Hello,

We sell cat toys under our own brand and would like you to design a self-running toy mouse for cats left alone indoors. It should look like a soft-eared, round little mouse, with a face, whiskers and a tail. We expect to sell 100,000 a year.

When batted it should wake, then dart, pause and spin on the spot for about five minutes before it sleeps again. Darts should reach 0.6 m/s on wood, tile or laminate, and floor joints and strips up to 1.5 mm high must not catch its underside. It should notice a pale wall 100 mm ahead and turn away. One charge should give two hours of darts and pauses.

The body, without the tail, may be 110 mm long at most. The whole toy must fit a box of 200 x 90 x 70 mm inside, and weigh under 100 g so that a cat can toss it.

Cats are rough. A 6 kg cat will stand on it, so allow 60 N on its back. Nose, eyes, ears, whiskers and tail must each stay on at a pull of 50 N, and that includes a single whisker. If a paw pins the drive, it must cut out within two seconds. There will be loose hair everywhere.

It charges from any standard USB-C cable, with a plug body up to 12.5 x 7 mm, and the port must take a 20 N push. We also want a real off switch that a paw won't work by accident, and that still lets the toy charge when off.

A contract toy factory will mould and assemble it. They work by hand with screwdrivers and small bench presses, and they won't run a mould with more than two side actions.

Regards,
Product manager, cat toys

**Design reasoning**

**What the brief comes down to**

Speed, turning on the spot and a 110 mm body settle the drive. The cat settles the structure: 60 N from above, 50 N on each piece of trim, and a pinned wheel. Heights are from the floor, and places along the body from the rear axle.

**1. Two driven wheels and a chin roller**

Spinning on the spot needs two separately driven sides. One motor with a steering cam would save a gear train, but it can only run in arcs. I use two 20 mm rear wheels, with tyre centres 54 mm apart, and a third support under the chin, 53.1 mm ahead.

That support is an 8.6 mm crowned acetal roller that doesn't swivel. A ball would draw hair into its socket, and a swivelling wheel needs room to swing. The price is that the roller skids in turns. The centre of mass is estimated at 15 mm ahead of the axle, so the roller carries 15/53.1, or 28% of the weight.

**2. Motors back to back, to keep the body short**

Each side has an N20 motor, 12 x 10 x 15 mm. Side by side ahead of the axle, the two would lengthen the gearbox by 12 mm and push the cell into the roller's pocket. The 99 mm body would have to grow by most of that, and use up the slack under 110 mm. On one line across the mouse they fit between the wheels, in a case 48.2 mm wide and 28.6 mm long.

**3. 12:1 in two small stages**

- **Speed.** A motor at 12,000 rpm needs about 12:1: 1,000 rpm x π x 20 mm gives 1.05 m/s unloaded. One stage from 9 teeth would need 108 teeth, or 32.4 mm at module 0.3, which is larger than the wheel. So 9 teeth drive 36, and 12 on the same gear drive 36 on the axle.
- **Force needed.** Reaching 0.6 m/s in 0.2 s takes 0.08 kg x 3 m/s² = 0.24 N.
- **Force given.** At a quarter of stall, each wheel has 0.25 mN m x 12 x 0.81 = 2.4 mN m, or 0.24 N at the tyre, so the pair gives twice the need.
- **Stalled.** With the driver's resistance in series, a wheel gets 7.8 mN m. The load on a tooth of the axle gear is 7.8/5.4 = 1.44 N.

Pinion and axle gear are nylon, which is tough enough to be pressed onto knurled steel. The gear between them is acetal, which runs well on a plain steel pin, and every mesh then pairs unlike plastics.

**4. A cat standing on it**

With 60 N right over the axle, each wheel takes 30 N. The tyre's middle is 3.5 mm outside the middle of the outer bearing, where the steel half-axle is 2 mm thick: 30 x 3.5 / 0.785 = 134 MPa, under half the 300 MPa or so at which cold-headed steel yields. The bearing sees about 38 N on 2 x 1.2 mm, or 16 MPa on ABS, which yields at about 40. If the cat stands over one wheel only, both stresses double, to 267 and 31 MPa, which leaves steel and ABS little margin.

The load reaches the gearbox cover from the roof of its bay in the lower shell. A beam through the rear screw posts spreads it to the cover's outer walls, beside the bearings.

If all 60 N comes on the roller, its 1.5 mm pin sees about 170 MPa in bending.

**5. A seam that dodges both face and wheels**

Upper and lower shells are ABS, 1.8 mm thick. A level seam at 16 mm would cut the wheel arches, whose tops are at 21 mm. One just above them would cut through the nose, and one at 30 mm through the eyes. So the seam starts at about 16 mm under the nose and climbs in an S to 32 mm at the rump. The face stays whole in the upper shell and the arches in the lower.

All openings of the lower shell can be drawn up or down, so its mould needs no side action. The upper shell uses two: one draws eyes, nose and whisker holes straight ahead, the other the tail's hole straight back.

**6. Seeing a wall**

Motor current can't show a wall. The tyres carry about 0.56 N and slip long before the motors stall. A bumper would spoil the face and give no warning. An infrared emitter and a receiver therefore look out through the eyes, whose black polycarbonate domes pass infrared. A white shell scatters light inside, so each sensor wears a black TPE hood with a 2 mm window.

With a friction of 0.8 under the tyres, and some weight shifting onto the roller, it can brake at about 4.4 m/s². From 0.75 m/s it then stops in 0.75²/(2 x 4.4), or about 65 mm, two thirds of the distance asked for.

**7. Trim that survives teeth**

- **Nose:** a cored 3.6 mm stem, heat staked; 50 N gives about 6.5 MPa.
- **Eye rings:** two staked 1.4 mm pegs each; 50/3.1 = 16 MPa.
- **Ears:** two sewn 1 mm plies of felt. Three 3 mm studs pass through the tab: 50/(3 x 3 x 2) = 2.8 MPa on the felt.
- **Tail:** TPU with a 4 mm neck, held by a snapped-in keeper; 4 MPa.
- **Whiskers:** three TPU whiskers share a flange inside the wall. A cat may pull at just one, so each is 1.7 mm thick from root to tip: 50/2.27 = 22 MPa, half of what TPU bears. At 1.2 mm it would look more like a whisker, but see 44 MPa, which leaves no margin. Round that one whisker the flange, 1.4 mm thick, sees 50/(π x 1.7 x 1.4) = 6.7 MPa in shear.

**8. Power, port and switch in the belly**

A protected 300 mAh lithium pouch cell at a mean of 0.15 A gives 2 hours. It lies on the floor ahead of the gearbox, with the board 1.2 mm above it.

The USB-C socket hangs from the board and ends flush with the belly, so the plug's body meets nothing. It stands between two board screws, which take the push, and in a moulded collar, which takes a sideways tug. The toy is turned over to charge.

The slide switch cuts controller and motors but not the charger. Its nub ends level with the belly, in a recess, so that a flat paw slides past. A spring vibration switch wakes the toy. The driver limits each motor to 0.15 V / 0.3 Ω = 0.5 A, and the controller then stops a pinned wheel.

**9. Leads**

Two motor pairs and the cell's three wires run to keyed plugs on the board. None crosses a moving joint and none goes to the upper shell.

**Making, at 100,000 a year**

- Shells, all trim but the ears, gears, gearbox, rims, tyres, hub discs, roller, fork, switch cap and sensor hoods: injection moulded. No mould has more than two side actions.
- Half-axles and roller pin: cold headed from C10C steel.
- Circuit board: two-layer FR4, etched.
- Ears and cell pad: die cut; the ears are then formed to their curl.
- Bought: motors, 1 x 6 mm dowels, cell, electronic parts, and sixteen thread-forming screws.

**Assembly and service**

1. Solder the board; push on the hoods and the switch cap.
2. Stretch the tyres onto the rims. Press pinions onto motors, gears and wheels onto half-axles; bond in the hub discs.
3. Lay the motors in the tray, roll first the middle gears and then the axles into mesh, and screw on the cover.
4. Rivet the roller into its fork, then screw the fork into the belly.
5. Lift the gearbox in from below and fix it with four screws from above.
6. Fit pad, cell and board, and plug in the leads.
7. Sew the ears' plies together, then stake, clamp and snap the trim into the upper shell.
8. Close with four screws from below.

Those four screws also open it for service. The cell lies under the board, so the board's three screws come out before it can be peeled off its pad.

**Check against the brief**

- Body 110 mm: met, 99 mm over the nose.
- Box 200 x 90 x 70 mm: met, about 175 x 75 x 59 mm over tail, ears and back.
- Under 100 g: met by estimate, about 80 g.
- 0.6 m/s: to be tested; about 0.75 m/s expected.
- 1.5 mm strips: clearance met, 1.8 mm under the fork's cheeks and 2.6 mm under the gearbox. Climbing is to be tested.
- Two hours: not shown. The sum just reaches it, with no reserve, on an estimated current. It needs a larger cell or longer pauses; to be tested.
- Wall at 100 mm: to be tested; 50 to 200 mm expected for a pale wall. The low end misses the need, so stronger emitter pulses or more receiver gain must lift it past 100 mm. Dark furniture will show later or not at all.
- Five-minute play, waking, and cut-out within two seconds: to be tested with the control software.
- 60 N: axles, bearings and roller pin hold by calculation with the cat over the middle. For all of it over one wheel, the outer bearings need metal bushes and the axles a stronger steel; that and the shell's dome are to be tested.
- 50 N on trim: nose, eyes, tail and a single whisker hold by calculation, to be tested. The ears wait for the felt's strength at the studs, and a test.
- USB-C: plug room met, with over 9 mm free around a 12.5 x 7 mm body; the 20 N push is to be tested. To charge from C-to-C cables, the board must have a 5.1 kΩ resistor from each CC pin to ground, not in the model yet.
- Off switch: charging while off is met. The nub is recessed, but that no paw or claw works it is to be tested.
- Hair: to be tested. There are no seals, only a closed gear case, and hair can still wind onto the axles and the roller's pin, which need guards or a way to clear them.
- Side actions: met, two at most.
- Hand assembly: open. Screws and press fits suit the factory's tools, but staking, sewing and soldering need others, which it must confirm.

design.py (build123d, millimetres) builds the pieces and their assembly, and ends with product, the parts list, where each made piece names the folder of its shop programs. Its other words: bodies: what moves as one, the first standing still; joins: how the copies of a body hold; joints: a tree, each at 0 in the pose drawn; stops: copies that meet at the end of a range; couples: gears, screws, belts and cables; rolls: how it runs on the floor; cables: drawn only; order: each copy with the way it comes from, and how far; show: about six seconds of the product at work; along: threaded on before the wire is fixed; carries: the load of its use; yearly: how many are made in a year; spec: the ratings, loads, sizes and flows of such a product; drives: what moves each axis. Part 1 of 2:

FILE: design.py
import math
from functools import cache

from build123d import *

# Frame: +x is the mouse's left, +y runs from nose to tail, the origin lies on the floor under the rear axle.

# ---- Skin: an egg in plan, a domed back above the seam, a tub with a flat belly below it
NOSE_Y, RUMP_Y, HALF_WIDTH = -66, 30, 32.2
EGG = (0.08, 0.06, 0.26)  # how the plan narrows toward the nose and fills out at the rump
CROWN_Y, CROWN_Z = -12, 59
BROW, FLANK, RUMP = (2.5, 0.14), (2.1, 0.08), (1.9, 0.07)  # fullness and lean of the back's three profiles
BELLY_Z, TUB_HEIGHT = 5.2, 31
TUB_DRAFT = 2  # the flank leans in from the seam down, with no bulge below it
TUB_EDGE = (10.5, 3.4, 7)  # how far the belly's edge rolls in at chin, flank and rump
TUB_FULLNESS = (2.1, 7, 7)
SEAM_Z, SEAM_SLOPE = 15.6, 0.04  # the seam starts under the nose ...
SEAM_RISE, SEAM_MID, SEAM_RUN = 13, -24.5, 18  # ... and climbs in an S ahead of the wheel
SEAM_GAP = 0.2
CHIN_LINE = (0.3, 0.1)  # width and depth of the fine line down the chin
WALL, RIB, DRAFT = 1.8, 1, 1
LIP_INSET, LIP_HEIGHT, LIP_PLAY = 1.05, 1.2, 0.1
FLOOR_Z = BELLY_Z + WALL

# ---- Screws and their bosses
SHELL_SCREW, INNER_SCREW = (2, 8), (1.7, 5)
SHELL_PILOT, INNER_PILOT = 1.6, 1.35
SHELL_HOLE, INNER_HOLE = 2.3, 2
SHELL_BOSSES = [(8.5, -50.5, 28.5), (14, 17.5, 33)]  # x, y and the height at which the shells meet
BOSS_D, WELL_D, WELL_OUTSIDE, WELL_SOCKET, POST_D = 4.2, 4.3, 6.6, 1, 3.6

# ---- Face and tail; places on the skin are (degrees round from the nose, share of the back's height)
EYE_AT, EYE_D, EYE_DOME_D, EYE_LEVEL, EYE_BEZEL, EYE_PROUD = (39, 0.26), 10.6, 6.4, -0.2, 0.25, 0.9
EYE_DEPTH, EYE_PAD, EYE_FLANGE_D, EYE_FLANGE = 1.5, 2.6, 7.4, 0.6
EYE_PEG_D, EYE_PEG_R, EYE_HEAD = 1.4, 4.5, (2.8, 0.7)
EYE_WINDOW = 4  # lets the infrared through the pad behind each dome
NOSE_AT, NOSE_D = (0, 0.112), 8
NOSE_STEM_D, NOSE_CORE_D, NOSE_HEAD = 3.6, 1.8, (4.8, 1.2)
WHISKER_AT, WHISKER_D, WHISKER_LENGTH, WHISKER_PITCH = (20.5, 0.12), 1.7, 14.5, 2.2  # thick enough for a pull of 50 N on one alone
WHISKER_SWEEP, WHISKER_FAN = 46, (-7, -4, 9)  # sideways from the cheek's normal; each whisker's angle up the skin
WHISKER_BEND, WHISKER_LIFT = 1.15, 0.4  # each leaves its own hole, and bends aside at this radius and height
WHISKER_FLANGE, WHISKER_SEAT = (4.4, 7.6, 1.4), WALL + 0.1  # the plate inside that joins the three, and its depth under the skin
EAR_AT, EAR_YAW, EAR_RISE = (18.9, -38, 39.6), 14.5, 41
EAR_RADII, EAR_CENTRE = (12.2, 11.4), (0, 9)
EAR_PLY, EAR_HEM = 1, 0.5  # two plies of polyester needle felt, sewn round the edge; the back shows as a rim round the lining
EAR_FELT = 2 * EAR_PLY
EAR_FLAT, EAR_CURL = 5, (4, 20)  # from the middle to the fold of the upper edge; its radius and angle
EAR_ROOT, EAR_SLOT_END = 17, -5.5  # width at the skin; the slot's upright inner end
EAR_SLOT = [(0.1, EAR_FELT - 0.3), (-0.7, EAR_FELT + 0.1)]  # its rear and front side, below and above the wall
EAR_TAB = [(-6.5, -0.7), (-6.5, -12), (-3.5, -15), (1.5, -15), (EAR_ROOT / 2, -7)]  # tapered, to find the slot and be drawn through
CLAMP_AT, CLAMP_STUDS = (-4.5, -1.3), [(0, 0), (4, -4.5), (-4, -4.5)]  # outward and up from the ear's root
STUD_D, SPIGOT_D, SPIGOT_PLAY = 3, 1.8, 0.2
JAW_R, JAW_THICK, JAW_SQUEEZE = 3.3, 1.5, 0.4
CLAMP_LUG, CLAMP_SEAT, CLAMP_SCREW = (6, 1.5), -2, 7  # width and thickness; height of its seat; from the felt back to its screw
EAR_RIB = (7.5, 7.5, 1.2)  # inward and down from the top stud, and thickness
TAIL_AT, TAIL_D, TAIL_TIP_D = (180, 0.25), 6, 4
TAIL_PATH = [(36.5, 41), (53, 34.8), (67, 28), (81.5, 22.7), (96, 19), (104, 17.4)]  # y, z
TAIL_PAD, TAIL_ROOT_D, TAIL_NECK_D, TAIL_HEAD = 3.2, 5.5, 4, (6, 3)  # for a pull of 50 N
KEEPER_D, KEEPER_THICK, KEEPER_MOUTH, KEEPER_THROAT = 8.4, 1.4, 2.5, 3.3

# ---- Wheels and roller
WHEEL_D, WHEEL_X, WHEEL_WIDTH, ARCH_GAP = 20, 24.6, 6.2, 1
AXLE_Z = WHEEL_D / 2
TYRE_WIDTH, TREAD_COUNT, TREAD = 4.8, 24, (0.7, 0.3, 1.9)  # notch width, depth and length
TYRE_STRETCH = 0.5  # moulded so much under the rim's diameter, while the tread is drawn at its fitted size
RIM_D, DISC_D, DISC_THICK, DISC_SEAT = 18.8, 15, 1.2, 4.9
BARREL_D, BARREL_BORE, GROOVE_D, GROOVE, HUB_D = 17, 13.8, 15.8, (1.7, 3.1), 4.4
ROLLER_Y, ROLLER_D, ROLLER_WIDTH, ROLLER_CROWN = -53.1, 8.6, 4.4, 1.8
ROLLER_Z = ROLLER_D / 2
CHEEK_X, CHEEK_THICK, CHEEK_R = 2.35, 1.2, 2.5
ROLLER_PIN_D, ROLLER_PIN_HEAD = 1.5, (2, 0.5)
ROLLER_PIN_HOLLOW, ROLLER_PIN_RIM = (1.1, 0.3), (2.2, 0.25)  # the far end's bore and its depth in the cheek; the rolled rim's diameter and height
ROLLER_PIN_LENGTH = 2 * (CHEEK_X + CHEEK_THICK)
ROLLER_GAP, FORK_TOP, FORK_PLAY = 0.7, 13.4, 0.1

# ---- Drive: two spur stages a side, 12:1, with all shafts on the plane where tray and cover meet
MODULE, BACKLASH, SHIFT = 0.3, 0.03, 0.3
PINION_TEETH, WHEEL_TEETH, STEP_TEETH, AXLE_TEETH = 9, 36, 12, 36
# Deep teeth on standard centres, since the load takes up all play outward: the contact ratio is 1.1 with that play and seats 0.05 wide,
# and with seats 0.05 close the flanks and roots still run free.
ADDENDUM, DEDENDUM = {PINION_TEETH: 0.97, STEP_TEETH: 1.03, WHEEL_TEETH: 1.2, AXLE_TEETH: 1.2}, 1.5  # in modules
COMPOUND_Y = -MODULE * (STEP_TEETH + AXLE_TEETH) / 2
MOTOR_Y = COMPOUND_Y - MODULE * (PINION_TEETH + WHEEL_TEETH) / 2
MOTOR_D, MOTOR_FLATS, MOTOR_LENGTH, MOTOR_X = 12, 10, 15, 17  # N20 can
MOTOR_BOSS_D, MOTOR_SHAFT_D, MOTOR_KNURL_D = 4, 1, 1.08
MOTOR_TAGS, MOTOR_TAG = 3.5, (1.4, 1.4, 0.4)  # from the axis; each is bent flat on the end cap
PRESS, ON_KNURL = 0.05, 0.01  # interference of a plain seat; under a knurl, as a share of the diameter
RUNNING, CRADLE_PLAY, END_FLOAT = 0.1, 0.1, 0.1  # play on a diameter; the axle's float each way
GEAR_ROOM, GEAR_ROOM_R, GEAR_FLOAT = (18.25, 22.9), 6.1, 0.15
GEAR_X = GEAR_ROOM[0] + GEAR_FLOAT
PINION_WIDTH, WHEEL_FACE, AXLE_GEAR_X, AXLE_GEAR_FACE, THRUST = 2, 1.6, 20.7, 1.7, 0.2
GEAR_PIN, GEAR_PIN_X = (1, 6), 17.55
AXLE_SHANK_D, AXLE_D, AXLE_SEAT_D = 2.5, 2, 1.8  # up to the gear's shoulder, under gear and outer bearing, and in the wheel
AXLE_HEAD, AXLE_X, AXLE_END, HUB_FLOOR = (3.6, 0.8), 8, 28.4, 1
CASE_WALL, CASE_DECK = 1.1, 1.5
CASE_X, CASE_R = GEAR_ROOM[1] + 1.2, GEAR_ROOM_R + CASE_WALL
CASE_Y = (MOTOR_Y - MOTOR_D / 2 - 1.25, CASE_R + 0.2)
CASE_BOSS_X, CASE_SCREW_Y, CASE_PEG_Y, CASE_PEG = 13.6, -4.5, 4.2, (1.5, 2)
MOUNTS, MOUNT_SEAT = [(CASE_BOSS_X, 5), (21, -19.2)], (4, 1.3)  # the gearbox's screws; diameter of their seats, and the roof left under them
LUG_X, LUG_Y, LUG_Z = (20.4, CASE_X - 0.1), (-10, -3), 2.6  # the skid under each gear sump
TAG_ROOM, LEAD_WINDOW, PARTITION = 4.4, (7.6, 10.4), (1, 4)  # the partition's thickness, and its height over the shafts
BAY_Z, BAY_PLAY = AXLE_Z + CASE_R, 0.2

# ---- Electrics
CELL, CELL_AT, CELL_GUARD, CELL_PAD = (31.5, 20, 6), (-1.5, -33.5), 4.5, (24, 16, 1)  # size 602030; its pocket ends behind the sensors' clipped legs
CELL_Z, CELL_PAD_CORNER = FLOOR_Z + CELL_PAD[2], 2
BOARD_Z, BOARD_THICK = 15.2, 1.6
BOARD_TOP = BOARD_Z + BOARD_THICK
BOARD_OUTLINE = [(26, -24), (26, -35), (23.8, -42.1), (21, -46.2), (-21, -46.2), (-23.8, -42.1), (-26, -35), (-26, -24)]
BOARD_SCREWS = [(22, -27), (-22, -27), (-21.3, -42.1)]  # one at each end of the USB socket
BOARD_PIN_AT, BOARD_PIN, BOARD_PIN_HOLE, BOARD_PIN_POST = (21.3, -42.1), (1.5, 2.6), 1.7, 2.6  # clocks the board about the USB socket's collar
LEAD_NOTCH_AT, LEAD_NOTCH = (17.2, -27.4), (3.2, 6)  # open to the rear edge, so that the board drops round the cell's leads
SWITCH_AT, SWITCH, SWITCH_LEVER, SWITCH_TRAVEL = (21.2, -35.2), (8.6, 4.4, 4.5), (2, 1.5, 2), 2
SWITCH_PINS, SWITCH_PIN_HOLE, SWITCH_LEGS, SWITCH_LEG_HOLE = (-2, 0, 2), 0.9, (-4.1, 4.1), 1.3
CAP_GRIP, OPENING_PLAY = 0.08, 0.5  # tight on the lever; free all round its nub, for the board's place
CAP_PLATE, CAP_NUB, CAP_Z, CAP_RECESS = (8.4, 4.4, 1), (3, 2.6), 7.5, (9, 5, 1)
USB_AT, USB_SHELL, USB_MOUTH = (-21.2, -35.2), (8.94, 3.16, 10), (8.34, 2.56, 6.2)  # USB Type-C receptacle
USB_LEGS, USB_LEG_HOLE = [(u, v) for u in (-2.4, 2.4) for v in (-2.15, 2.15)], 1.1
COLLAR_Z, COLLAR_PLAY, COLLAR = 10.5, 0.15, (5.8, 11.6)  # takes a sideways tug on the charging cable
LAMP_AT, LAMP_HOLE = (16.2, -40.6), 1.6
# Top-entry plugs: ways, pitch, the header's size, the plug's grip, and the length and thickness of its nose
MOTOR_PLUG = (2, 1, (4, 2.9, 4.25), (4, 2.8, 2.05), (2.95, 1.7))  # JST SH, 6.3 high when mated
CELL_PLUG = (3, 2, (9.95, 5, 6.6), (7.8, 4.5, 2), (4.85, 3.4))  # JST PH, 8.6 high when mated
MOTOR_SOCKETS, CELL_SOCKET = [(0.8, -27.4), (-5.2, -27.4)], (9.5, -27.6)
SHOCK_AT, SHOCK = (-13, -26.8), (3, 8)
SENSOR_AT = (17.2, -44.3)  # behind each eye and a little outside its axis, so that the domes turn beam and view toward each other
SENSOR, SENSOR_LENS, SENSOR_LEGS, SENSOR_HOLE = (4.5, 1.5, 5.7), (1.5, 4.5), 2.54, 0.9  # side-looking package; its lens's diameter and height
SPACER = (4, 7)
SENSOR_Z = BOARD_TOP + SPACER[1]
HOOD_WALL, HOOD_FRONT, HOOD_WINDOW, HOOD_GRIP, HOOD_GAP = 0.6, 1.4, 2, 0.1, 0.2  # the last: clear of the pad behind the eye
WIRE_D = 0.8  # 28 AWG

SIDES = (1, -1)
AHEAD, BEHIND, UP, DOWN = Vector(0, -1, 0), Vector(0, 1, 0), Vector(0, 0, 1), Vector(0, 0, -1)
LOW = (Align.CENTER, Align.CENTER, Align.MIN)
HIGH = (Align.CENTER, Align.CENTER, Align.MAX)


# ---------------------------------------------------------------- skin
def seam(y):
    return SEAM_Z + SEAM_SLOPE * (y - NOSE_Y) + SEAM_RISE * (1 + math.tanh((y - SEAM_MID) / SEAM_RUN)) / 2


def waist(y):
    """The straight line under the seam's S, on which the back's sections stand."""
    return seam(NOSE_Y) + (seam(RUMP_Y) - seam(NOSE_Y)) * (y - NOSE_Y) / (RUMP_Y - NOSE_Y)


def back_point(turn, angle):
    """The back, at a turn round from the nose and an angle up from the waist, both in degrees."""
    rise = math.sin(math.radians(angle))
    brow, flank, rump = (math.sqrt(1 - max(rise, 0) ** fullness) * (1 - lean * rise) for fullness, lean in (BROW, FLANK, RUMP))
    front, rear = CROWN_Y + (NOSE_Y - CROWN_Y) * brow, CROWN_Y + (RUMP_Y - CROWN_Y) * rump
    along = -math.cos(math.radians(turn))
    egg = 1 + sum(share * (along * math.cos(math.radians(max(angle, 0)))) ** power for power, share in enumerate(EGG, 1))
    y = (front + rear + (rear - front) * along) / 2
    return Vector(HALF_WIDTH * flank * egg * math.sin(math.radians(turn)), y, waist(y) + (CROWN_Z - waist(y)) * rise)


@cache
def seam_point(turn):
    point = back_point(turn, 0)
    for _ in range(5):
        point = back_point(turn, math.degrees(math.asin((seam(point.Y) - waist(point.Y)) / (CROWN_Z - waist(point.Y)))))
    return point


def tub_point(turn, step):
    """The tub, at a turn round from the nose and a step from the belly (0) to above the seam (1)."""
    rim, z, ahead = seam_point(turn), BELLY_Z + TUB_HEIGHT * step**2, math.cos(math.radians(turn))
    edge, fullness = (side + (chin - rump) / 2 * ahead**3 + ((chin + rump) / 2 - side) * ahead**2 for chin, side, rump in (TUB_EDGE, TUB_FULLNESS))
    depth = max(rim.Z - z, 0) / (rim.Z - BELLY_Z)
    inset = (rim.Z - z) * math.tan(math.radians(TUB_DRAFT)) + edge * (1 - math.sqrt(max(1 - depth**fullness, 0)))
    return Vector(rim.X, rim.Y, z) - Vector(rim.X, rim.Y - CROWN_Y).normalized() * inset


def outward(surface, turn, level):
    here = surface(turn, level)
    return (surface(turn + 0.01, level) - surface(turn - 0.01, level)).cross(surface(turn, level + 0.001) - here).normalized()


def ring(points):
    return Wire([Edge.make_spline(points, periodic=True, parameters=list(range(len(points) + 1)))])


TURNS = range(-180, 180, 10)


def skin(surface, levels, wall):
    """A loft through rings of the surface, or of the room a wall inside it."""
    rings = [[surface(turn, level) - outward(surface, turn, level) * wall for turn in TURNS] for level in levels]
    for k in (0, -1):  # the first and the last ring lie flat
        rear, front = rings[k][0], rings[k][len(TURNS) // 2]
        rings[k] = [Vector(p.X, p.Y, rear.Z + (front.Z - rear.Z) * (p.Y - rear.Y) / (front.Y - rear.Y)) for p in rings[k]]
    return Solid.make_loft([ring(points) for points in rings])


@cache
def back(wall=0):
    return skin(back_point, [88.5 - 7.5 * k for k in range(15)], wall)


@cache
def tub(wall=0):
    return skin(tub_point, [k / 16 for k in range(17)], wall)


@cache
def below_seam(lift):
    """All that lies under the seam, raised by lift."""
    line = [(y, seam(y) + lift) for y in range(-100, 65, 4)]
    with BuildPart() as below:
        with BuildSketch(Plane.YZ):
            with BuildLine():
                Spline(line)
                Polyline(line[-1], (line[-1][0], -30), (line[0][0], -30), line[0])
            make_face()
        extrude(amount=70, both=True)
    return below.part


def plan(inset, height=CROWN_Z):
    """The seam's outline seen from above, moved in by inset, as an upright prism."""
    ways = [(seam_point(turn + 0.01) - seam_point(turn - 0.01)).cross(Vector(0, 0, 1)).normalized() for turn in TURNS]
    points = [Vector(seam_point(turn).X, seam_point(turn).Y) - way * inset for turn, way in zip(TURNS, ways)]
    return Solid.extrude(Face(ring(points)), (0, 0, height))


def handed(plane, side):
    """The plane itself on the left (1), its counterpart on the right (-1)."""
    flip = lambda v: Vector(v.X * side, v.Y, v.Z)
    return Plane(flip(plane.origin), flip(plane.x_dir) * side, flip(plane.z_dir))


def on_back(place, side=1):
    """The plane that touches the back at a place: z points out, y up the skin."""
    turn, angle = place[0], math.degrees(math.asin(place[1]))
    out = outward(back_point, turn, angle)
    return handed(Plane(back_point(turn, angle), Vector(0, 0, 1).cross(out), out), side)


def eye_plane(side):
    """The eye's own plane, turned so that the face slide draws along its x and z."""
    plane = on_back(EYE_AT, side)
    return Plane(plane.origin, AHEAD - plane.z_dir * AHEAD.dot(plane.z_dir), plane.z_dir)


def nose_plane():
    return Plane(on_back(NOSE_AT).origin, (1, 0, 0), AHEAD)


def slant(plane, way):
    """A slide's way in the coordinates of a plane on the skin, scaled to rise by 1."""
    local = plane.to_local_coords(plane.origin + way)
    return local / local.Z


EYE_WAY, WHISKER_WAY, TAIL_WAY = slant(eye_plane(1), AHEAD), slant(on_back(WHISKER_AT), AHEAD), slant(on_back(TAIL_AT), BEHIND)


def ear_plane(side):
    """The ear's flat middle: y points to its tip, z forward."""
    tip, across = (Vector(math.cos(math.radians(a)), 0, math.sin(math.radians(a))).rotate(Axis.Z, EAR_YAW) for a in (EAR_RISE, EAR_RISE - 90))
    return handed(Plane(EAR_AT, across, across.cross(tip)), side)


def clamp_plane(side):
    """The back of the felt at the clamp's top stud: x is level, y points up, z forward."""
    level = Plane(EAR_AT, Vector(1, 0, 0).rotate(Axis.Z, EAR_YAW), ear_plane(1).z_dir)
    return handed(level.shift_origin(level.from_local_coords(CLAMP_AT)), side)


def clamp_upright(side):
    """The same place with z up and y to the rear."""
    return clamp_plane(side).location * Rotation(-90, 0, 0)


# ---------------------------------------------------------------- common features
def block(xs, ys, z0, z1, corner=0, lean=DRAFT):
    """A block that has its full size at z0 and narrows with draft toward z1."""
    base = Plane((sum(xs) / 2, sum(ys) / 2, z0), (1, 0, 0), (0, 0, z1 - z0))
    size = abs(xs[1] - xs[0]), abs(ys[1] - ys[0])
    with BuildPart() as part:
        with BuildSketch(base):
            RectangleRounded(*size, corner) if corner else Rectangle(*size)
        extrude(amount=abs(z1 - z0))
        if lean:
            draft(part.faces().filter_by(Axis.Z, reverse=True), base, lean)
    return part.part


def about(middle, size):
    return middle - size / 2, middle + size / 2


def post(x, y, tip, root, d, lean=DRAFT):
    """An upright post that is d across at its tip and grows with draft toward its root."""
    length = abs(root - tip)
    return Solid.make_cone(d / 2, d / 2 + length * math.tan(math.radians(lean)), length, Plane((x, y, tip), z_dir=(0, 0, root - tip)))


def bore(x, y, z0, z1, d):
    return Solid.make_cylinder(d / 2, abs(z1 - z0), Plane((x, y, min(z0, z1))))


def rod(xs, y, z, d):
    """A round bar across the mouse."""
    return Solid.make_cylinder(d / 2, abs(xs[1] - xs[0]), Plane((min(xs), y, z), (0, 0, 1), (1, 0, 0)))


def turned(*profile):
    """A solid of revolution about z from (radius, z) corners."""
    with BuildPart() as part:
        with BuildSketch(Plane.XZ):
            Polygon(*profile, align=None)
        revolve(axis=Axis.Z)
    return part.part


def pilot(x, y, mouth, floor, d, lean=0):
    """A blind hole with a lead-in."""
    deep, r = floor - mouth, d / 2
    way, end = math.copysign(1, deep), r - abs(deep) * math.tan(math.radians(lean))
    return turned((0, -way * 0.1), (r + 0.3, -way * 0.1), (r, way * 0.2), (end, deep), (0, deep)).moved(Location((x, y, mouth)))


def peg(d, length):
    """A locating pin with a lead-in, standing on z = 0."""
    return turned((0, 0), (d / 2, 0), (d / 2, length - 0.3), (d / 2 - 0.3, length), (0, length))


def disc(d, z=0):
    with BuildSketch() as section:
        Circle(d / 2)
    return section.face().moved(Location((0, 0, z)))


def slanted(section, z0, z1, way):
    """A section that lies level with the skin, drawn along a slide's way from height z0 to z1."""
    return Solid.extrude(section.moved(Location(way * (z0 - section.center().Z))), way * (z1 - z0))


def on(side, xs):
    return tuple(side * x for x in xs)


# ---------------------------------------------------------------- upper shell
def ear_wrap(u, lift, middle=EAR_PLY):
    """Where the point u across a flat ply lies once the ear is curled, lift above the ear's back face. middle is the lift of the ply's own middle."""
    radius, angle = EAR_CURL[0] + EAR_FELT, math.radians(EAR_CURL[1])
    past = max(-u - EAR_FLAT, 0)
    turn = min(past / (radius - middle), angle)
    arm, rest = radius - lift, past - turn * (radius - middle)
    return max(u, -EAR_FLAT) - arm * math.sin(turn) - rest * math.cos(turn), radius - arm * math.cos(turn) + rest * math.sin(turn)


def ear_slot(side):
    """A curved slot that the cavity draws upward. It opens toward the outside as a lead-in for the tab."""
    plane, rise, rings = ear_plane(1), math.radians(EAR_RISE), []
    for v, lifts in zip((-4, 5), EAR_SLOT):
        sides = []
        for lift in lifts:
            curl = [ear_wrap(EAR_SLOT_END / math.sin(rise) * (1 - k / 12), lift) for k in range(7)]
            points = [plane.from_local_coords((x, 0, z)) + UP * v / math.sin(rise) for x, z in curl]
            end = plane.from_local_coords((EAR_ROOT / 2 + 0.2, v, lift))
            sides.append((Edge.make_spline(points, tangents=[points[1] - points[0], plane.x_dir]), Edge.make_line(points[-1], end), points[0], end))
        (*rear, rear_start, rear_end), (*front, front_start, front_end) = sides
        rings.append(Wire([*rear, Edge.make_line(rear_end, front_end), *front[::-1], Edge.make_line(front_start, rear_start)]))
    slot = Solid.make_loft(rings, ruled=True)
    return slot if side > 0 else slot.mirror(Plane.YZ)


def ear_anchor():
    """The rib in front of the left tab, notched from below for the clamp's spigots, and the boss behind it for the clamp's screw"""
    (inward, deep, thick), wide, face, roof = EAR_RIB, SPIGOT_D + SPIGOT_PLAY, -EAR_FELT, 18
    with BuildPart() as anchor:
        add(block((-inward - 0.2, 12), (face + 0.15, face - thick - 0.3), roof, -deep, lean=0.5))
        add(block(about(0, wide + 0.9 + 2 * thick), (face - 0.7, face - 2.9), roof, -deep, lean=0.5))  # the rib steps round the top stud's groove
        add(block((-inward, thick + 0.4 - inward), (face - 0.7, face - 3.4), roof, 1 - deep, lean=0.5))  # gusset
        add(block(about(0, wide + 0.6), (face + 1, face - 1.6), -deep - 1, roof + 1, lean=0.5), mode=Mode.SUBTRACT)
        for x, z in CLAMP_STUDS[1:]:
            with BuildSketch(Plane.XZ), Locations((x, z)):
                Circle(wide / 2)
                Polygon((wide / 2, 0), (-wide / 2, 0), (-wide / 2 - 0.15, -deep), (wide / 2 + 0.15, -deep), align=None)
            extrude(amount=EAR_FELT + thick + 0.5, mode=Mode.SUBTRACT)
        add(post(0, CLAMP_SCREW, CLAMP_SEAT, roof, POST_D))
        add(block((0, 15), about(CLAMP_SCREW, RIB + 0.3), roof, CLAMP_SEAT + 2, lean=0.5))  # ties the boss to the wall
        add(pilot(0, CLAMP_SCREW, CLAMP_SEAT, roof + 1, INNER_PILOT + 0.05, 0.5), mode=Mode.SUBTRACT)
    return anchor.part.moved(clamp_upright(1))


def along_slide(d, way, at, z0, z1):
    """A round bar along a slide's way through a point, between two heights."""
    section = Face(Wire.make_ellipse(d / 2 * way.length, d / 2)).moved(Location(at, math.degrees(math.atan2(way.Y, way.X))))
    return slanted(section, z0, z1, way)


def eye_pegs(d, z0, z1):
    return [along_slide(d, EYE_WAY, (0, side * EYE_PEG_R, EYE_LEVEL), z0, z1) for side in SIDES]


def eye_seat():
    with BuildPart() as seat:
        add(slanted(disc(EYE_D + 0.1, EYE_LEVEL), -EYE_DEPTH, 1, EYE_WAY))
        add(eye_pegs(EYE_PEG_D + 0.1, -EYE_PAD - 0.5, -EYE_DEPTH))
        add(along_slide(EYE_WINDOW, EYE_WAY, (0, 0, EYE_LEVEL), -EYE_PAD - 0.5, -EYE_DEPTH))
    return seat.part


def whisker_roots():
    """Where the three whiskers pass the skin."""
    return [Vector(0, k * WHISKER_PITCH) for k in (-1, 0, 1)]


@cache
def face_holes():
    """The openings that the face slide draws straight ahead: nose, whiskers and eyes."""
    whisker_holes = [along_slide(WHISKER_D - PRESS, WHISKER_WAY, root, -2 * WALL, 1).moved(on_back(WHISKER_AT).location) for root in whisker_roots()]
    nose_hole = bore(0, 0, -2 * WALL, 1, NOSE_STEM_D + 0.1).moved(nose_plane().location)
    return [nose_hole, *whisker_holes, *(hole.mirror(Plane.YZ) for hole in whisker_holes), *(eye_seat().moved(eye_plane(side).location) for side in SIDES)]


def tail_hole():
    """Drawn straight back by the tail slide; its slant keeps the tail from turning."""
    return slanted(disc(TAIL_ROOT_D - 0.1), -TAIL_PAD - 0.5, 1, TAIL_WAY).moved(on_back(TAIL_AT).location)


@cache
def upper_room():
    """The hollow of the upper shell, less its pads, bosses and ribs"""
    with BuildPart() as room:
        add(back(WALL))
        for plane, depth in [(on_back(EYE_AT, side), EYE_PAD) for side in SIDES] + [(on_back(TAIL_AT), TAIL_PAD)]:
            with Locations(plane.offset(-depth)):
                Cylinder(16, 5, align=LOW, mode=Mode.SUBTRACT)  # flat pads behind eyes and tail
        add(plan(LIP_INSET - LIP_PLAY) & below_seam(LIP_HEIGHT + LIP_PLAY))  # rebate for the lip
        for side in SIDES:
            for x, y, z in SHELL_BOSSES:
                add(post(side * x, y, z, CROWN_Z, BOSS_D), mode=Mode.SUBTRACT)
                add(block(about(side * x, RIB + 0.4), (y, y + math.copysign(14, y)), z + 22, z + 3), mode=Mode.SUBTRACT)
                add(pilot(side * x, y, z, z + 18, SHELL_PILOT + 0.1, 0.6) & back(WALL))  # cored down to the wall
        add([ear_anchor(), ear_anchor().mirror(Plane.YZ)], mode=Mode.SUBTRACT)
    return room.part


def make_upper_shell():
    with BuildPart() as shell:
        add(back())
        add(below_seam(SEAM_GAP), mode=Mode.SUBTRACT)
        add(upper_room(), mode=Mode.SUBTRACT)
        add([*face_holes(), tail_hole(), *(ear_slot(side) for side in SIDES)], mode=Mode.SUBTRACT)
    return shell.part


# ---------------------------------------------------------------- lower shell
def arch(y, z, radius, xs):
    """A round-topped opening across the mouse whose legs spread toward the floor."""
    spread = math.radians(4)
    foot = radius / math.cos(spread) + (z + 1) * math.tan(spread)
    shoulders = [(y + way * radius * math.cos(spread), z + radius * math.sin(spread)) for way in SIDES]
    with BuildPart() as part:
        with BuildSketch(Plane.YZ.offset(min(xs) - 1)):
            with BuildLine():
                ThreePointArc(shoulders[0], (y, z + radius), shoulders[1])
                Polyline(shoulders[1], (y - foot, -1), (y + foot, -1), shoulders[0])
            make_face()
        extrude(amount=abs(xs[1] - xs[0]) + 2)
        add(block(xs, about(y, 4 * radius), 0, z + radius + 1), mode=Mode.INTERSECT)
    return part.part


def bay(wall):
    """The pocket in the belly that takes the gearbox, or its outside."""
    more = BAY_PLAY + AXLE_Z * math.tan(math.radians(DRAFT)) + wall
    return block((-CASE_X - more, CASE_X + more), (CASE_Y[0] - more, CASE_Y[1] + more), 0, BAY_Z + wall, 1.5 + wall)


def roller_pocket(wall=0):
    return arch(ROLLER_Y, ROLLER_Z, ROLLER_D / 2 + ROLLER_GAP + wall, about(0, 2 * (CHEEK_X + wall) + 0.15))


def fork_block(more, z):
    """The fork from the pin's axis to a height, or the socket in the belly that takes it."""
    return block(about(0, ROLLER_PIN_LENGTH + 2 * more), about(ROLLER_Y, 2 * (CHEEK_R + more)), ROLLER_Z, z)


def usb_opening(more, z0, z1, lean=DRAFT):
    return block(about(USB_AT[0], USB_SHELL[1] + 2 * more), about(USB_AT[1], USB_SHELL[0] + 2 * more), z0, z1, 1.3 + more, lean)


def whisker_stop():
    """How far forward and how high the rib stands that backs the whiskers' flange."""
    plane, x = on_back(WHISKER_AT).offset(-WHISKER_SEAT - WHISKER_FLANGE[2] - 0.1), SHELL_BOSSES[0][0] + RIB / 2
    z = on_back(WHISKER_AT).origin.Z + 1
    return Axis((x, 0, z), AHEAD).intersect(plane).Y, z


def chin_line():
    levels = [k / 16 for k in range(1, 11)]
    inner, outer = ([tub_point(0, s) + outward(tub_point, 0, s) * out for s in levels] for out in (-CHIN_LINE[1], 1))
    edges = [Edge.make_spline(inner), Edge.make_line(inner[-1], outer[-1]), Edge.make_spline(outer), Edge.make_line(outer[0], inner[0])]
    return Solid.extrude(Face(Wire(edges)), (CHIN_LINE[0], 0, 0)).moved(Location((-CHIN_LINE[0] / 2, 0, 0)))


@cache
def lower_skin():
    """The outside of the lower shell, with all pockets that open downward."""
    with BuildPart() as outside:
        add(tub())
        add(chin_line(), mode=Mode.SUBTRACT)
        add([roller_pocket(), fork_block(FORK_PLAY, FORK_TOP)], mode=Mode.SUBTRACT)
        add(block(about(0, ROLLER_PIN_LENGTH + 2.2), about(ROLLER_Y, 2 * CHEEK_R + 2.2), BELLY_Z - 0.4, BELLY_Z + 0.8, lean=45), mode=Mode.SUBTRACT)  # lead-in for the fork
        add(bay(0), mode=Mode.SUBTRACT)
        for side in SIDES:
            add(arch(0, AXLE_Z, WHEEL_D / 2 + ARCH_GAP, on(side, (WHEEL_X - 0.9, 40))), mode=Mode.SUBTRACT)
            for x, y, z in SHELL_BOSSES:
                add(post(side * x, y, z - WALL, 0, WELL_D), mode=Mode.SUBTRACT)
        add(block(about(SWITCH_AT[0], CAP_RECESS[1]), about(SWITCH_AT[1], CAP_RECESS[0]), BELLY_Z - 0.2, BELLY_Z + CAP_RECESS[2], 1.5, 5), mode=Mode.SUBTRACT)
    return outside.part


@cache
def lower_room():
    """The hollow of the lower shell, less its housings, wells, posts and ribs"""
    cell_x, cell_y = about(CELL_AT[0], CELL[0] + 1), about(CELL_AT[1], CELL[1] + 1)
    with BuildPart() as room:
        add(tub(WALL))
        add(bay(WALL), mode=Mode.SUBTRACT)
        add([roller_pocket(CHEEK_THICK), fork_block(FORK_PLAY + WALL, FORK_TOP + MOUNT_SEAT[1])], mode=Mode.SUBTRACT)
        for side in SIDES:
            add(arch(0, AXLE_Z, WHEEL_D / 2 + ARCH_GAP + WALL, on(side, (WHEEL_X - 0.9 - WALL, 40))), mode=Mode.SUBTRACT)
            for x, y, z in SHELL_BOSSES:
                add(post(side * x, y, z + WELL_SOCKET, BELLY_Z, WELL_OUTSIDE), mode=Mode.SUBTRACT)
                add(post(side * x, y, z, z + WELL_SOCKET + 0.1, BOSS_D + 0.3, 10))  # takes the upper shell's boss
            add([post(side * x, y, BAY_Z + MOUNT_SEAT[1], BAY_Z + WALL + 0.5, MOUNT_SEAT[0]) for x, y in MOUNTS])
            x, y, _ = SHELL_BOSSES[0]
            add(block(about(side * x, RIB + 0.2), (y + 2.8, cell_y[0]), BELLY_Z, BOARD_Z, lean=0.6), mode=Mode.SUBTRACT)  # stops the cell, carries the board
            front, top = whisker_stop()
            add(block(about(side * x, RIB + 0.35), (front - 0.15, y - 2.8), BELLY_Z, top, lean=0.5), mode=Mode.SUBTRACT)  # traps the whiskers' flange against the face
        add(block(about(USB_AT[0], COLLAR[0]), about(USB_AT[1], COLLAR[1]), BELLY_Z, COLLAR_Z, 1), mode=Mode.SUBTRACT)
        add(usb_opening(COLLAR_PLAY + 0.5, COLLAR_Z + 0.1, COLLAR_Z - 0.5, 45))  # lead-in for the socket
        for x, y in BOARD_SCREWS[:2]:
            add(block(about(x, RIB + 0.2), (y + 1.2, CASE_Y[0] - 1), BELLY_Z, BOARD_Z, lean=0.6), mode=Mode.SUBTRACT)  # ties the post to the bay
        for x, y in BOARD_SCREWS:
            add(post(x, y, BOARD_Z, BELLY_Z, POST_D), mode=Mode.SUBTRACT)
            add(pilot(x, y, BOARD_Z, FLOOR_Z, INNER_PILOT))
        add(post(*BOARD_PIN_AT, BOARD_Z, BELLY_Z, BOARD_PIN_POST), mode=Mode.SUBTRACT)
        add(peg(*BOARD_PIN).moved(Location((*BOARD_PIN_AT, BOARD_Z))), mode=Mode.SUBTRACT)
        add(block((cell_x[0] - RIB - 0.2, cell_x[0]), about(CELL_AT[1], 10), BELLY_Z, CELL_Z + 3, lean=0.6), mode=Mode.SUBTRACT)  # ends of the cell's pocket
        add(block((cell_x[1], cell_x[1] + RIB + 0.2), about(CELL_AT[1], 7), BELLY_Z, CELL_Z + 3, lean=0.6), mode=Mode.SUBTRACT)
        add(block(about(SWITCH_AT[0], CAP_RECESS[1] + 2.6), about(SWITCH_AT[1], CAP_RECESS[0] + 2.6), BELLY_Z, CAP_Z, 2, 5), mode=Mode.SUBTRACT)
    return room.part


@cache
def lower_holes():
    """The openings through floor, wells and bay"""
    holes = [bore(side * x, y, z - WALL - 1, z + 0.5, SHELL_HOLE) for side in SIDES for x, y, z in SHELL_BOSSES]
    holes += [bore(side * x, y, BAY_Z - 1, BAY_Z + WALL + 1, INNER_HOLE) for side in SIDES for x, y in MOUNTS]
    holes.append(bore(0, ROLLER_Y, FORK_TOP - 1, FORK_TOP + WALL, INNER_HOLE))
    holes.append(block(about(0, LEAD_WINDOW[0]), about(MOTOR_Y, LEAD_WINDOW[1] + 1), BAY_Z - 1, BAY_Z + WALL + 1, 1))
    holes.append(block(about(SWITCH_AT[0], CAP_NUB[1] + 2 * OPENING_PLAY), about(SWITCH_AT[1], CAP_NUB[0] + SWITCH_TRAVEL + 2 * OPENING_PLAY), BELLY_Z, CAP_Z + 0.5, 0.4))
    holes.append(usb_opening(COLLAR_PLAY + 0.1, BELLY_Z - 1, COLLAR_Z))
    holes.append(post(*LAMP_AT, FLOOR_Z + 2, BELLY_Z - 1, LAMP_HOLE))
    return holes


@cache
def above_rim():
    """All that lies over the lower shell's rim and lip."""
    with BuildPart() as above:
        add(block(about(0, 120), (-92, 56), 0, CROWN_Z - 1, lean=0))
        add(below_seam(0), mode=Mode.SUBTRACT)
        add((plan(LIP_INSET) & below_seam(LIP_HEIGHT)), mode=Mode.SUBTRACT)
        add(plan(WALL + 1, seam(RUMP_Y) + 2), mode=Mode.SUBTRACT)
    return above.part


def make_lower_shell():
    with BuildPart() as shell:
        add(lower_skin())
        add(lower_room(), mode=Mode.SUBTRACT)
        add(above_rim(), mode=Mode.SUBTRACT)
        add(lower_holes(), mode=Mode.SUBTRACT)
    return shell.part


# ---------------------------------------------------------------- face, ears and tail
def make_eye_ring(staked=True):
    """A flush bezel whose hidden sides run along the face slide's way."""
    outer, inner = EYE_D / 2, EYE_DOME_D / 2 + 0.05
    melted = EYE_HEAD[1] * (EYE_HEAD[0] / EYE_PEG_D) ** 2 / EYE_WAY.length  # the length of peg that becomes the head
    with BuildPart() as part:
        add(slanted(disc(EYE_D, EYE_LEVEL), -EYE_DEPTH, EYE_LEVEL, EYE_WAY))
        add(slanted(disc(2 * inner, EYE_LEVEL), -EYE_DEPTH, EYE_LEVEL, EYE_WAY), mode=Mode.SUBTRACT)
        add(slanted(disc(EYE_FLANGE_D - PRESS, EYE_LEVEL), -EYE_DEPTH, EYE_FLANGE - EYE_DEPTH, EYE_WAY), mode=Mode.SUBTRACT)
        add(turned((inner, EYE_LEVEL), (outer, EYE_LEVEL), (outer - 0.55, EYE_BEZEL), (outer - 1.1, EYE_BEZEL), (outer - 1.45, 0), (inner + 0.3, 0)))
        add(eye_pegs(EYE_PEG_D, -EYE_PAD - (0 if staked else melted), -EYE_DEPTH))
        if staked:
            with Locations(EYE_WAY * (-EYE_PAD - EYE_LEVEL)), Locations(*[(0, side * EYE_PEG_R, EYE_LEVEL) for side in SIDES]):
                Cylinder(EYE_HEAD[0] / 2, EYE_HEAD[1], align=HIGH)
    return part.part


def make_eye_dome():
    with BuildPart() as dome:
        with BuildSketch(Plane.XZ):
            with BuildLine():
                Polyline((0, EYE_PROUD), (0, EYE_LEVEL), (EYE_DOME_D / 2, EYE_LEVEL))
                TangentArc((0, EYE_PROUD), (EYE_DOME_D / 2, EYE_LEVEL), tangent=(1, 0))
            make_face()
        revolve(axis=Axis.Z)
        add(slanted(disc(EYE_DOME_D, EYE_LEVEL), EYE_FLANGE - EYE_DEPTH, EYE_LEVEL, EYE_WAY))
        add(slanted(disc(EYE_FLANGE_D, EYE_LEVEL), -EYE_DEPTH, EYE_FLANGE - EYE_DEPTH, EYE_WAY))  # trapped behind the ring
    return dome.part


def make_nose(staked=True):
    """A half ball whose back follows the snout, on a cored stem."""
    r, here, end = NOSE_D / 2, nose_plane().location.inverse(), -WALL - NOSE_HEAD[1]
    with BuildPart() as nose:
        with BuildSketch(Plane.XZ):
            with BuildLine():
                Polyline((0, r), (0, -2), (r - 0.05, -2), (r, 0))
                RadiusArc((0, r), (r, 0), r)
            make_face()
        revolve(axis=Axis.Z)
        add(back().moved(here), mode=Mode.SUBTRACT)
        add(bore(0, 0, 1, end, NOSE_STEM_D))
        head = (bore(0, 0, 0, end, NOSE_HEAD[0]) & back(WALL).moved(here)) - bore(0, 0, 1, end, NOSE_STEM_D)
        add(head if staked else bore(0, 0, end, end - 4 * head.volume / math.pi / (NOSE_STEM_D**2 - NOSE_CORE_D**2), NOSE_STEM_D))
        add(post(0, 0, r - 2, -4 * WALL, NOSE_CORE_D - 0.15), mode=Mode.SUBTRACT)
    return nose.part


def whisker_line(root, rise):
    """From inside the flange through the wall, round the bend and out to the tip."""
    way = Plane(Rotation(0, WHISKER_SWEEP, 0) * Rotation(-rise, 0, 0)).z_dir
    start, corner = (root + WHISKER_WAY * z for z in (-WHISKER_SEAT - WHISKER_FLANGE[2] / 2, WHISKER_LIFT))
    return start, corner, corner + way * WHISKER_LENGTH


def whisker(root, rise):
    """Full in section from the flange round the bend and out to a round tip."""
    start, corner, end = whisker_line(root, rise)
    with BuildPart() as part:
        with BuildLine() as path:
            FilletPolyline(start, corner, corner + (end - corner).normalized() * 2 * WHISKER_BEND, radius=WHISKER_BEND)
        with BuildSketch(Plane(start, z_dir=WHISKER_WAY)):
            Circle(WHISKER_D / 2)
        sweep(path=path.line)
        long, r = WHISKER_LENGTH - 2 * WHISKER_BEND, WHISKER_D / 2
        with BuildPart(mode=Mode.PRIVATE) as tip:
            with BuildSketch(Plane.XZ):
                with BuildLine():
                    Polyline((0, r), (0, -long), (r, -long), (r, 0))
                    RadiusArc((0, r), (r, 0), r)
                make_face()
            revolve(axis=Axis.Z)
        add(tip.part.moved(Plane(end, z_dir=end - corner).location))
    return part.part


def make_left_whiskers():
    """The three are threaded out through their holes from inside, and drawn home until the flange meets the wall."""
    wide, high, thick = WHISKER_FLANGE
    with BuildPart() as cluster:
        with BuildSketch(Plane(WHISKER_WAY * -WHISKER_SEAT, (1, 0, 0), UP)):
            RectangleRounded(wide, high, 1)
        extrude(amount=-thick)
        add([whisker(root, rise) for root, rise in zip(whisker_roots(), WHISKER_FAN)])
    return cluster.part


def make_right_whiskers():
    with BuildPart() as cluster:
        add(make_left_whiskers())
        mirror(about=Plane.YZ, mode=Mode.REPLACE)
    return cluster.part


def ear_outline(hem, count=28):
    """A flat ply: the round of the ear as a row of points, hem inside the back's edge, and the corners of its tab."""
    (a, b), (u, v), half = EAR_RADII, EAR_CENTRE, EAR_ROOT / 2
    start, end = -math.acos((half - u) / a), math.pi + math.acos((half + u) / a)
    steps = [(start + (end - start) * k / count, hem * math.sin(math.pi * k / count) ** 0.5) for k in range(count + 1)]
    return [(u + (a - inset) * math.cos(t), v + (b - inset) * math.sin(t)) for t, inset in steps], EAR_TAB


def ear_holes():
    """Where the clamp's studs pass the flat felt."""
    return [tuple(ear_plane(1).to_local_coords(clamp_plane(1).from_local_coords(at)))[:2] for at in CLAMP_STUDS]


def ear_ply(lift, hem, side):
    wrap = lambda u: ear_wrap(u, lift, lift + EAR_PLY / 2)
    round_part, tab = ([(wrap(u)[0], v) for u, v in points] for points in ear_outline(hem))
    with BuildPart() as outline:
        with BuildSketch(Plane.XY.offset(-1)):
            with BuildLine():
                Spline(round_part)
                Polyline(round_part[-1], *tab, round_part[0])
            make_face()
        extrude(amount=10, dir=(0, 0, 1))
    reach = 2 * EAR_RADII[1]
    curl = Edge.make_spline([(x, -reach, z) for x, z in (wrap((EAR_RADII[0] + 2) * k / 14) for k in range(-14, 15))])
    felt = (Face.extrude(curl, (0, 2 * reach, 0)) & outline.part).face()
    with BuildPart() as ply:
        thicken(felt, EAR_PLY, normal_override=(0, 0, 1))
        with Locations(*ear_holes()):
            Cylinder(STUD_D / 2, 4 * EAR_FELT, mode=Mode.SUBTRACT)
        if side < 0:
            mirror(about=Plane.YZ, mode=Mode.REPLACE)
    return ply.part


def make_left_ear():
    return ear_ply(0, 0, 1)


def make_right_ear():
    return ear_ply(0, 0, -1)


def make_left_ear_lining():
    return ear_ply(EAR_PLY, EAR_HEM, 1)


def make_right_ear_lining():
    return ear_ply(EAR_PLY, EAR_HEM, -1)


def make_ear_clamp():
    """A jaw that squeezes the tab against the shell's rib. Its three studs pass through both plies and end in the rib's notches, and a screw through its lug holds it shut"""
    (wide, thick), r, spigot, back_face = CLAMP_LUG, STUD_D / 2, SPIGOT_D / 2, JAW_SQUEEZE - JAW_THICK
    shoulder, tip = EAR_FELT, EAR_FELT + EAR_RIB[2] + 0.1
    with BuildPart() as clamp:
        with BuildSketch(Plane.XY.offset(back_face)):
            Polygon(*CLAMP_STUDS[::-1], align=None)
            offset(amount=JAW_R)
        extrude(amount=JAW_THICK)
        with Locations(*CLAMP_STUDS):
            add(turned((0, 0), (r, 0), (r, shoulder - 0.3), (r - 0.3, shoulder), (spigot, shoulder), (spigot, tip - 0.3), (spigot - 0.3, tip), (0, tip)))
        add(block(about(0, wide), about(CLAMP_SEAT - thick / 2, thick + 0.1), back_face, -CLAMP_SCREW - wide / 2, 0.3, 0.5))
        add(clamp_hole(), mode=Mode.SUBTRACT)
    return clamp.part


def clamp_hole(reach=CLAMP_LUG[1] + 1):
    return Solid.make_cylinder(INNER_HOLE / 2, reach, Plane((0, CLAMP_SEAT + 0.5, -CLAMP_SCREW), z_dir=(0, -1, 0)))


def tail_line():
    """The tail's centre line, in the coordinates of its seat."""
    points = [Vector(), *(on_back(TAIL_AT).to_local_coords(Vector(0, y, z)) for y, z in TAIL_PATH)]
    return Edge.make_spline(points, tangents=[UP, (points[-1] - points[-2]).normalized()])


TAIL_NECK = TAIL_WAY * (-TAIL_PAD - KEEPER_THICK / 2)


def tail_root():
    """Tight in its hole and grooved for the keeper. The head squeezes through the hole on its lead-in"""
    groove, (head, high) = -TAIL_PAD - KEEPER_THICK - 0.05, TAIL_HEAD
    with BuildPart() as root:
        add(slanted(disc(TAIL_ROOT_D), -TAIL_PAD, 0, TAIL_WAY))
        add(bore(0, TAIL_NECK.Y, -TAIL_PAD, groove, TAIL_NECK_D))
        loft([disc(d).moved(Location(TAIL_WAY * z)) for d, z in ((head, groove), (head, groove - high / 2), (TAIL_NECK_D, groove - high))], ruled=True)
    return root.part


def make_tail():
    line = tail_line()
    with BuildPart() as tail:
        for k in range(25):
            with BuildSketch(Plane(line @ (k / 24), (1, 0, 0), line % (k / 24))):
                Circle((TAIL_TIP_D + (TAIL_D - TAIL_TIP_D) * (1 - k / 24) ** 1.6) / 2)
        loft()
        with Locations(Plane(line @ 1, (1, 0, 0), line % 1)):
            add(tail_tip())
        add(tail_root())
    return tail.part


def tail_tip():
    with BuildPart() as tip:
        Cylinder(TAIL_TIP_D / 2, 2, align=LOW)
        fillet(tip.edges().sort_by(Axis.Z)[-1], 1.5)
    return tip.part


def make_tail_keeper():
    """A horseshoe that snaps into the groove of the tail's root"""
    mouth, throat, flare = KEEPER_MOUTH, KEEPER_THROAT / 2, TAIL_NECK_D / 2 + 0.3
    with BuildPart() as keeper:
        with BuildSketch():
            Circle(KEEPER_D / 2)
            with Locations((mouth, 0)):
                Rectangle(KEEPER_D, 2 * KEEPER_D, align=(Align.MIN, Align.CENTER), mode=Mode.SUBTRACT)
            Circle(TAIL_NECK_D / 2, mode=Mode.SUBTRACT)
            Polygon((0, throat), (0, -throat), (1.5, -throat), (mouth + 0.1, -flare), (mouth + 0.1, flare), (1.5, throat), align=None, mode=Mode.SUBTRACT)
        extrude(amount=-KEEPER_THICK)
    return keeper.part

# ---------------------------------------------------------------- wheels and roller
def make_rim():
    """The hub is blind: the wheel is pressed on until its floor meets the axle's end."""
    hub, axle, floor = HUB_D / 2, AXLE_SEAT_D * (1 - ON_KNURL) / 2, AXLE_END - WHEEL_X
    with BuildPart() as rim:
        add(turned((axle + 0.2, 0), (hub, 0), (hub + 0.05, GROOVE[0]), (BARREL_BORE / 2, GROOVE[0]), (BARREL_BORE / 2 + 0.05, 0), (BARREL_D / 2 - 0.3, 0), (BARREL_D / 2, 0.3),
                   (BARREL_D / 2, GROOVE[0]), (GROOVE_D / 2, GROOVE[0]), (GROOVE_D / 2, GROOVE[1]), (BARREL_D / 2, GROOVE[1]), (BARREL_D / 2, TYRE_WIDTH),
                   (RIM_D / 2, TYRE_WIDTH), (RIM_D / 2, WHEEL_WIDTH), (DISC_D / 2 + 0.3, WHEEL_WIDTH), (DISC_D / 2 + 0.2, DISC_SEAT), (BARREL_BORE / 2, DISC_SEAT), (BARREL_BORE / 2, GROOVE[1]),
                   (hub + 0.05, GROOVE[1]), (hub, floor + HUB_FLOOR), (0, floor + HUB_FLOOR), (0, floor), (axle, floor), (axle, 0.3)))
        fillet(rim.edges().filter_by(GeomType.CIRCLE).group_by(Axis.Z)[-1].sort_by(SortBy.RADIUS)[-1], 0.7)
    return rim.part


def make_hub_disc():
    spigot, reach = BARREL_BORE / 2 - 0.06, 1.6
    with BuildPart() as cap:
        add(turned((0, 0), (spigot - RIB, 0), (spigot - RIB + 0.05, -reach), (spigot - 0.3, -reach), (spigot, 0.3 - reach), (spigot, 0), (DISC_D / 2, 0), (DISC_D / 2, DISC_THICK), (0, DISC_THICK)))
        fillet(cap.edges().sort_by(Axis.Z)[-1], 0.4)
    return cap.part


def make_tyre():
    r, (wide, deep, long) = WHEEL_D / 2, TREAD
    inside, rib = (BARREL_D - TYRE_STRETCH) / 2, (GROOVE_D - TYRE_STRETCH) / 2
    with BuildPart() as tyre:
        add(turned((inside, 0), (r, 0), (r, TYRE_WIDTH), (inside, TYRE_WIDTH), (inside, GROOVE[1]), (rib, GROOVE[1]), (rib, GROOVE[0]), (inside, GROOVE[0])))
        fillet(tyre.edges().filter_by(GeomType.CIRCLE).group_by(SortBy.RADIUS)[-1], 0.6)
        for z, start, align in ((0, 0, LOW), (TYRE_WIDTH, 180 / TREAD_COUNT, HIGH)):
            with Locations((0, 0, z)), PolarLocations(r, TREAD_COUNT, start + 90 / TREAD_COUNT):
                Box(2 * deep, wide, long, align=align, mode=Mode.SUBTRACT)
    return tyre.part


def make_roller():
    r, half, hole = ROLLER_D / 2, ROLLER_WIDTH / 2, (ROLLER_PIN_D + 2 * RUNNING) / 2
    with BuildPart() as roller:
        with BuildSketch(Plane.XZ) as section:
            Polygon((r, half), (hole + 0.2, half), (hole, half - 0.2), (hole, 0.2 - half), (hole + 0.2, -half), (r, -half), align=None)
            fillet(section.vertices().group_by(Axis.X)[-1], ROLLER_CROWN)
        revolve(axis=Axis.Z)
    return roller.part


def roller_pin_hole(more=0.5):
    return rod((-ROLLER_PIN_LENGTH / 2 - 0.5, ROLLER_PIN_LENGTH / 2 + more), ROLLER_Y, ROLLER_Z, ROLLER_PIN_D + RUNNING)


def make_roller_fork():
    """Two cheeks under a head, which one screw draws into the belly's socket. The roller is riveted in on the bench."""
    with BuildPart() as fork:
        add(rod(about(0, ROLLER_PIN_LENGTH), ROLLER_Y, ROLLER_Z, 2 * CHEEK_R) & fork_block(0, 0))
        add(fork_block(0, FORK_TOP))
        chamfer(fork.faces().sort_by(Axis.Z)[-1].edges(), 0.4)
        add([roller_pocket(), roller_pin_hole(), pilot(0, ROLLER_Y, FORK_TOP, ROLLER_D, INNER_PILOT)], mode=Mode.SUBTRACT)
    return fork.part


def roller_pin_profile(riveted=True):
    """A semi-tubular rivet: its hollow end rolls over before the shank, which the plastic cheeks can't confine, swells or bends."""
    r, (head, high), long = ROLLER_PIN_D / 2, ROLLER_PIN_HEAD, ROLLER_PIN_LENGTH
    hollow, sunk, rim, thick, edge = ROLLER_PIN_HOLLOW[0] / 2, ROLLER_PIN_HOLLOW[1], ROLLER_PIN_RIM[0] / 2, ROLLER_PIN_RIM[1], 0.1
    dome = [(r, 0), (head / 2, 0), (head / 2, high - 0.25), (head / 2 - 0.3, high), (0, high)]
    rolled = [(hollow, thick - edge), (hollow + edge, thick), (rim - edge, thick), (rim, thick - edge), (rim, 0), (r, 0)]
    spare = turned((hollow, 0), *rolled[:-1]).volume / (math.pi * (r**2 - hollow**2))  # the length of tube that becomes the rim
    tail = [(0, -sunk), (hollow, -sunk), *(rolled if riveted else [(hollow, spare), (r - edge, spare), (r, spare - edge)])]
    return *((x, -long - z) for x, z in tail), *dome


def make_roller_pin(riveted=True):
    with BuildPart() as pin:
        add(turned(*roller_pin_profile(riveted)))
    return pin.part


# ---------------------------------------------------------------- gear train
def gear(teeth, shift, phase=0):
    """Involute teeth of 20 degrees, one of them on +x unless turned by phase pitches."""
    pressure, pitch = math.radians(20), MODULE * teeth / 2
    base, root, tip = pitch * math.cos(pressure), pitch + MODULE * (shift - DEDENDUM), pitch + MODULE * (shift + ADDENDUM[teeth])
    involute = lambda angle: math.tan(angle) - angle
    thick = MODULE * (math.pi / 2 + 2 * shift * math.tan(pressure)) - BACKLASH
    half = lambda r: thick / pitch / 2 + involute(pressure) - involute(math.acos(min(base / r, 1)))
    start = max(base, root)
    with BuildSketch() as outline:
        with BuildLine():
            for k in range(teeth):
                at = lambda r, way, k=k: Vector(r, 0).rotate(Axis.Z, 360 * (k + phase) / teeth + way * math.degrees(half(r)))
                for way in SIDES:
                    ThreePointArc(at(start, way), at((start + tip) / 2, way), at(tip, way))
                    if start > root:
                        Line(at(root, way), at(start, way))
                Line(at(tip, -1), at(tip, 1))
                Line(at(root, 1), at(root, -1, k + 1))
        make_face()
    return outline.sketch


def gear_bore(d, length):
    return turned((0, 0), (d / 2 + 0.1, 0), (d / 2, 0.2), (d / 2, length), (0, length))


def make_pinion():
    with BuildPart() as pinion:
        extrude(gear(PINION_TEETH, SHIFT), PINION_WIDTH, dir=(0, 0, 1))
        add(gear_bore(MOTOR_SHAFT_D * (1 - ON_KNURL), PINION_WIDTH), mode=Mode.SUBTRACT)
    return pinion.part


def make_compound_gear():
    length = GEAR_ROOM[1] - GEAR_FLOAT - GEAR_X
    with BuildPart() as compound:
        Cylinder(1.4, THRUST, align=LOW)
        extrude(gear(WHEEL_TEETH, -SHIFT).moved(Location((0, 0, THRUST))), WHEEL_FACE, dir=(0, 0, 1))
        extrude(gear(STEP_TEETH, SHIFT, 0.5).moved(Location((0, 0, THRUST + WHEEL_FACE))), length - THRUST - WHEEL_FACE, dir=(0, 0, 1))
        add(gear_bore(GEAR_PIN[0] + RUNNING, length), mode=Mode.SUBTRACT)
    return compound.part


def make_axle_gear():
    with BuildPart() as wheel:
        extrude(gear(AXLE_TEETH, -SHIFT), AXLE_GEAR_FACE, dir=(0, 0, 1))
        Cylinder(HUB_D / 2, AXLE_GEAR_FACE + THRUST, align=LOW)
        add(gear_bore(AXLE_D * (1 - ON_KNURL), AXLE_GEAR_FACE + THRUST), mode=Mode.SUBTRACT)
    return wheel.part


def half_axle_profile():
    (head, high), shank, r, seat = AXLE_HEAD, AXLE_SHANK_D / 2, AXLE_D / 2, AXLE_SEAT_D / 2
    shoulder, step, end = (x - AXLE_X for x in (AXLE_GEAR_X, WHEEL_X, AXLE_END))
    return ((0, 0), (head / 2 - 0.2, 0), (head / 2, 0.2), (head / 2, high), (shank, high), (shank, shoulder), (r, shoulder),
            (r, step - 0.3), (seat, step), (seat, end - 0.3), (seat - 0.15, end), (0, end))


def make_half_axle():
    """Headed, with a square shoulder for the gear, and knurled under gear and wheel; z runs outward from the head."""
    with BuildPart() as axle:
        add(turned(*half_axle_profile()))
    return axle.part


# ---------------------------------------------------------------- gearbox
def across(section, xs, way):
    """A section about the shafts' plane, run across the mouse: the half above (1) or below (-1) that plane, with draft on its ends."""
    with BuildPart() as part:
        extrude(section.moved(Plane.YZ.offset(min(xs) - 1).location * Location((0, AXLE_Z))), abs(xs[1] - xs[0]) + 2, dir=(1, 0, 0))
        add(block(xs, (-30, 15), AXLE_Z, AXLE_Z + way * (CASE_R + 0.5)), mode=Mode.INTERSECT)
    return part.part


def motor_section(wall, y=MOTOR_Y):
    with BuildSketch() as section, Locations((y, 0)):
        Circle(MOTOR_D / 2 + wall)
        Rectangle(2 * MOTOR_D, MOTOR_FLATS + 2 * wall, mode=Mode.INTERSECT)
    return section.sketch


def gear_section(wall):
    with BuildSketch() as section:
        with Locations((COMPOUND_Y / 2, 0)):
            SlotCenterToCenter(-COMPOUND_Y, 2 * (GEAR_ROOM_R + wall))
        with Locations((MOTOR_Y + 1.5, 0)):
            SlotCenterToCenter(3, 2 * (2.6 + wall))
    return section.sketch


def case_outside(way):
    """Tray (-1) or cover (1) before it is hollowed. The tray's gear sumps stand below the belly."""
    with BuildPart() as case:
        add(block(about(0, 2 * CASE_X), CASE_Y, AXLE_Z, AXLE_Z + CASE_DECK if way > 0 else BELLY_Z, 1.4))
        add(across(motor_section(CASE_WALL), about(0, 2 * GEAR_ROOM[0]), way))
        for side in SIDES:
            add(across(gear_section(CASE_WALL), on(side, (GEAR_ROOM[0] - CASE_WALL, CASE_X)), way))
            if way < 0:
                add(block(on(side, LUG_X), LUG_Y, BELLY_Z + 0.5, LUG_Z, 0.8, 2))
    return case.part
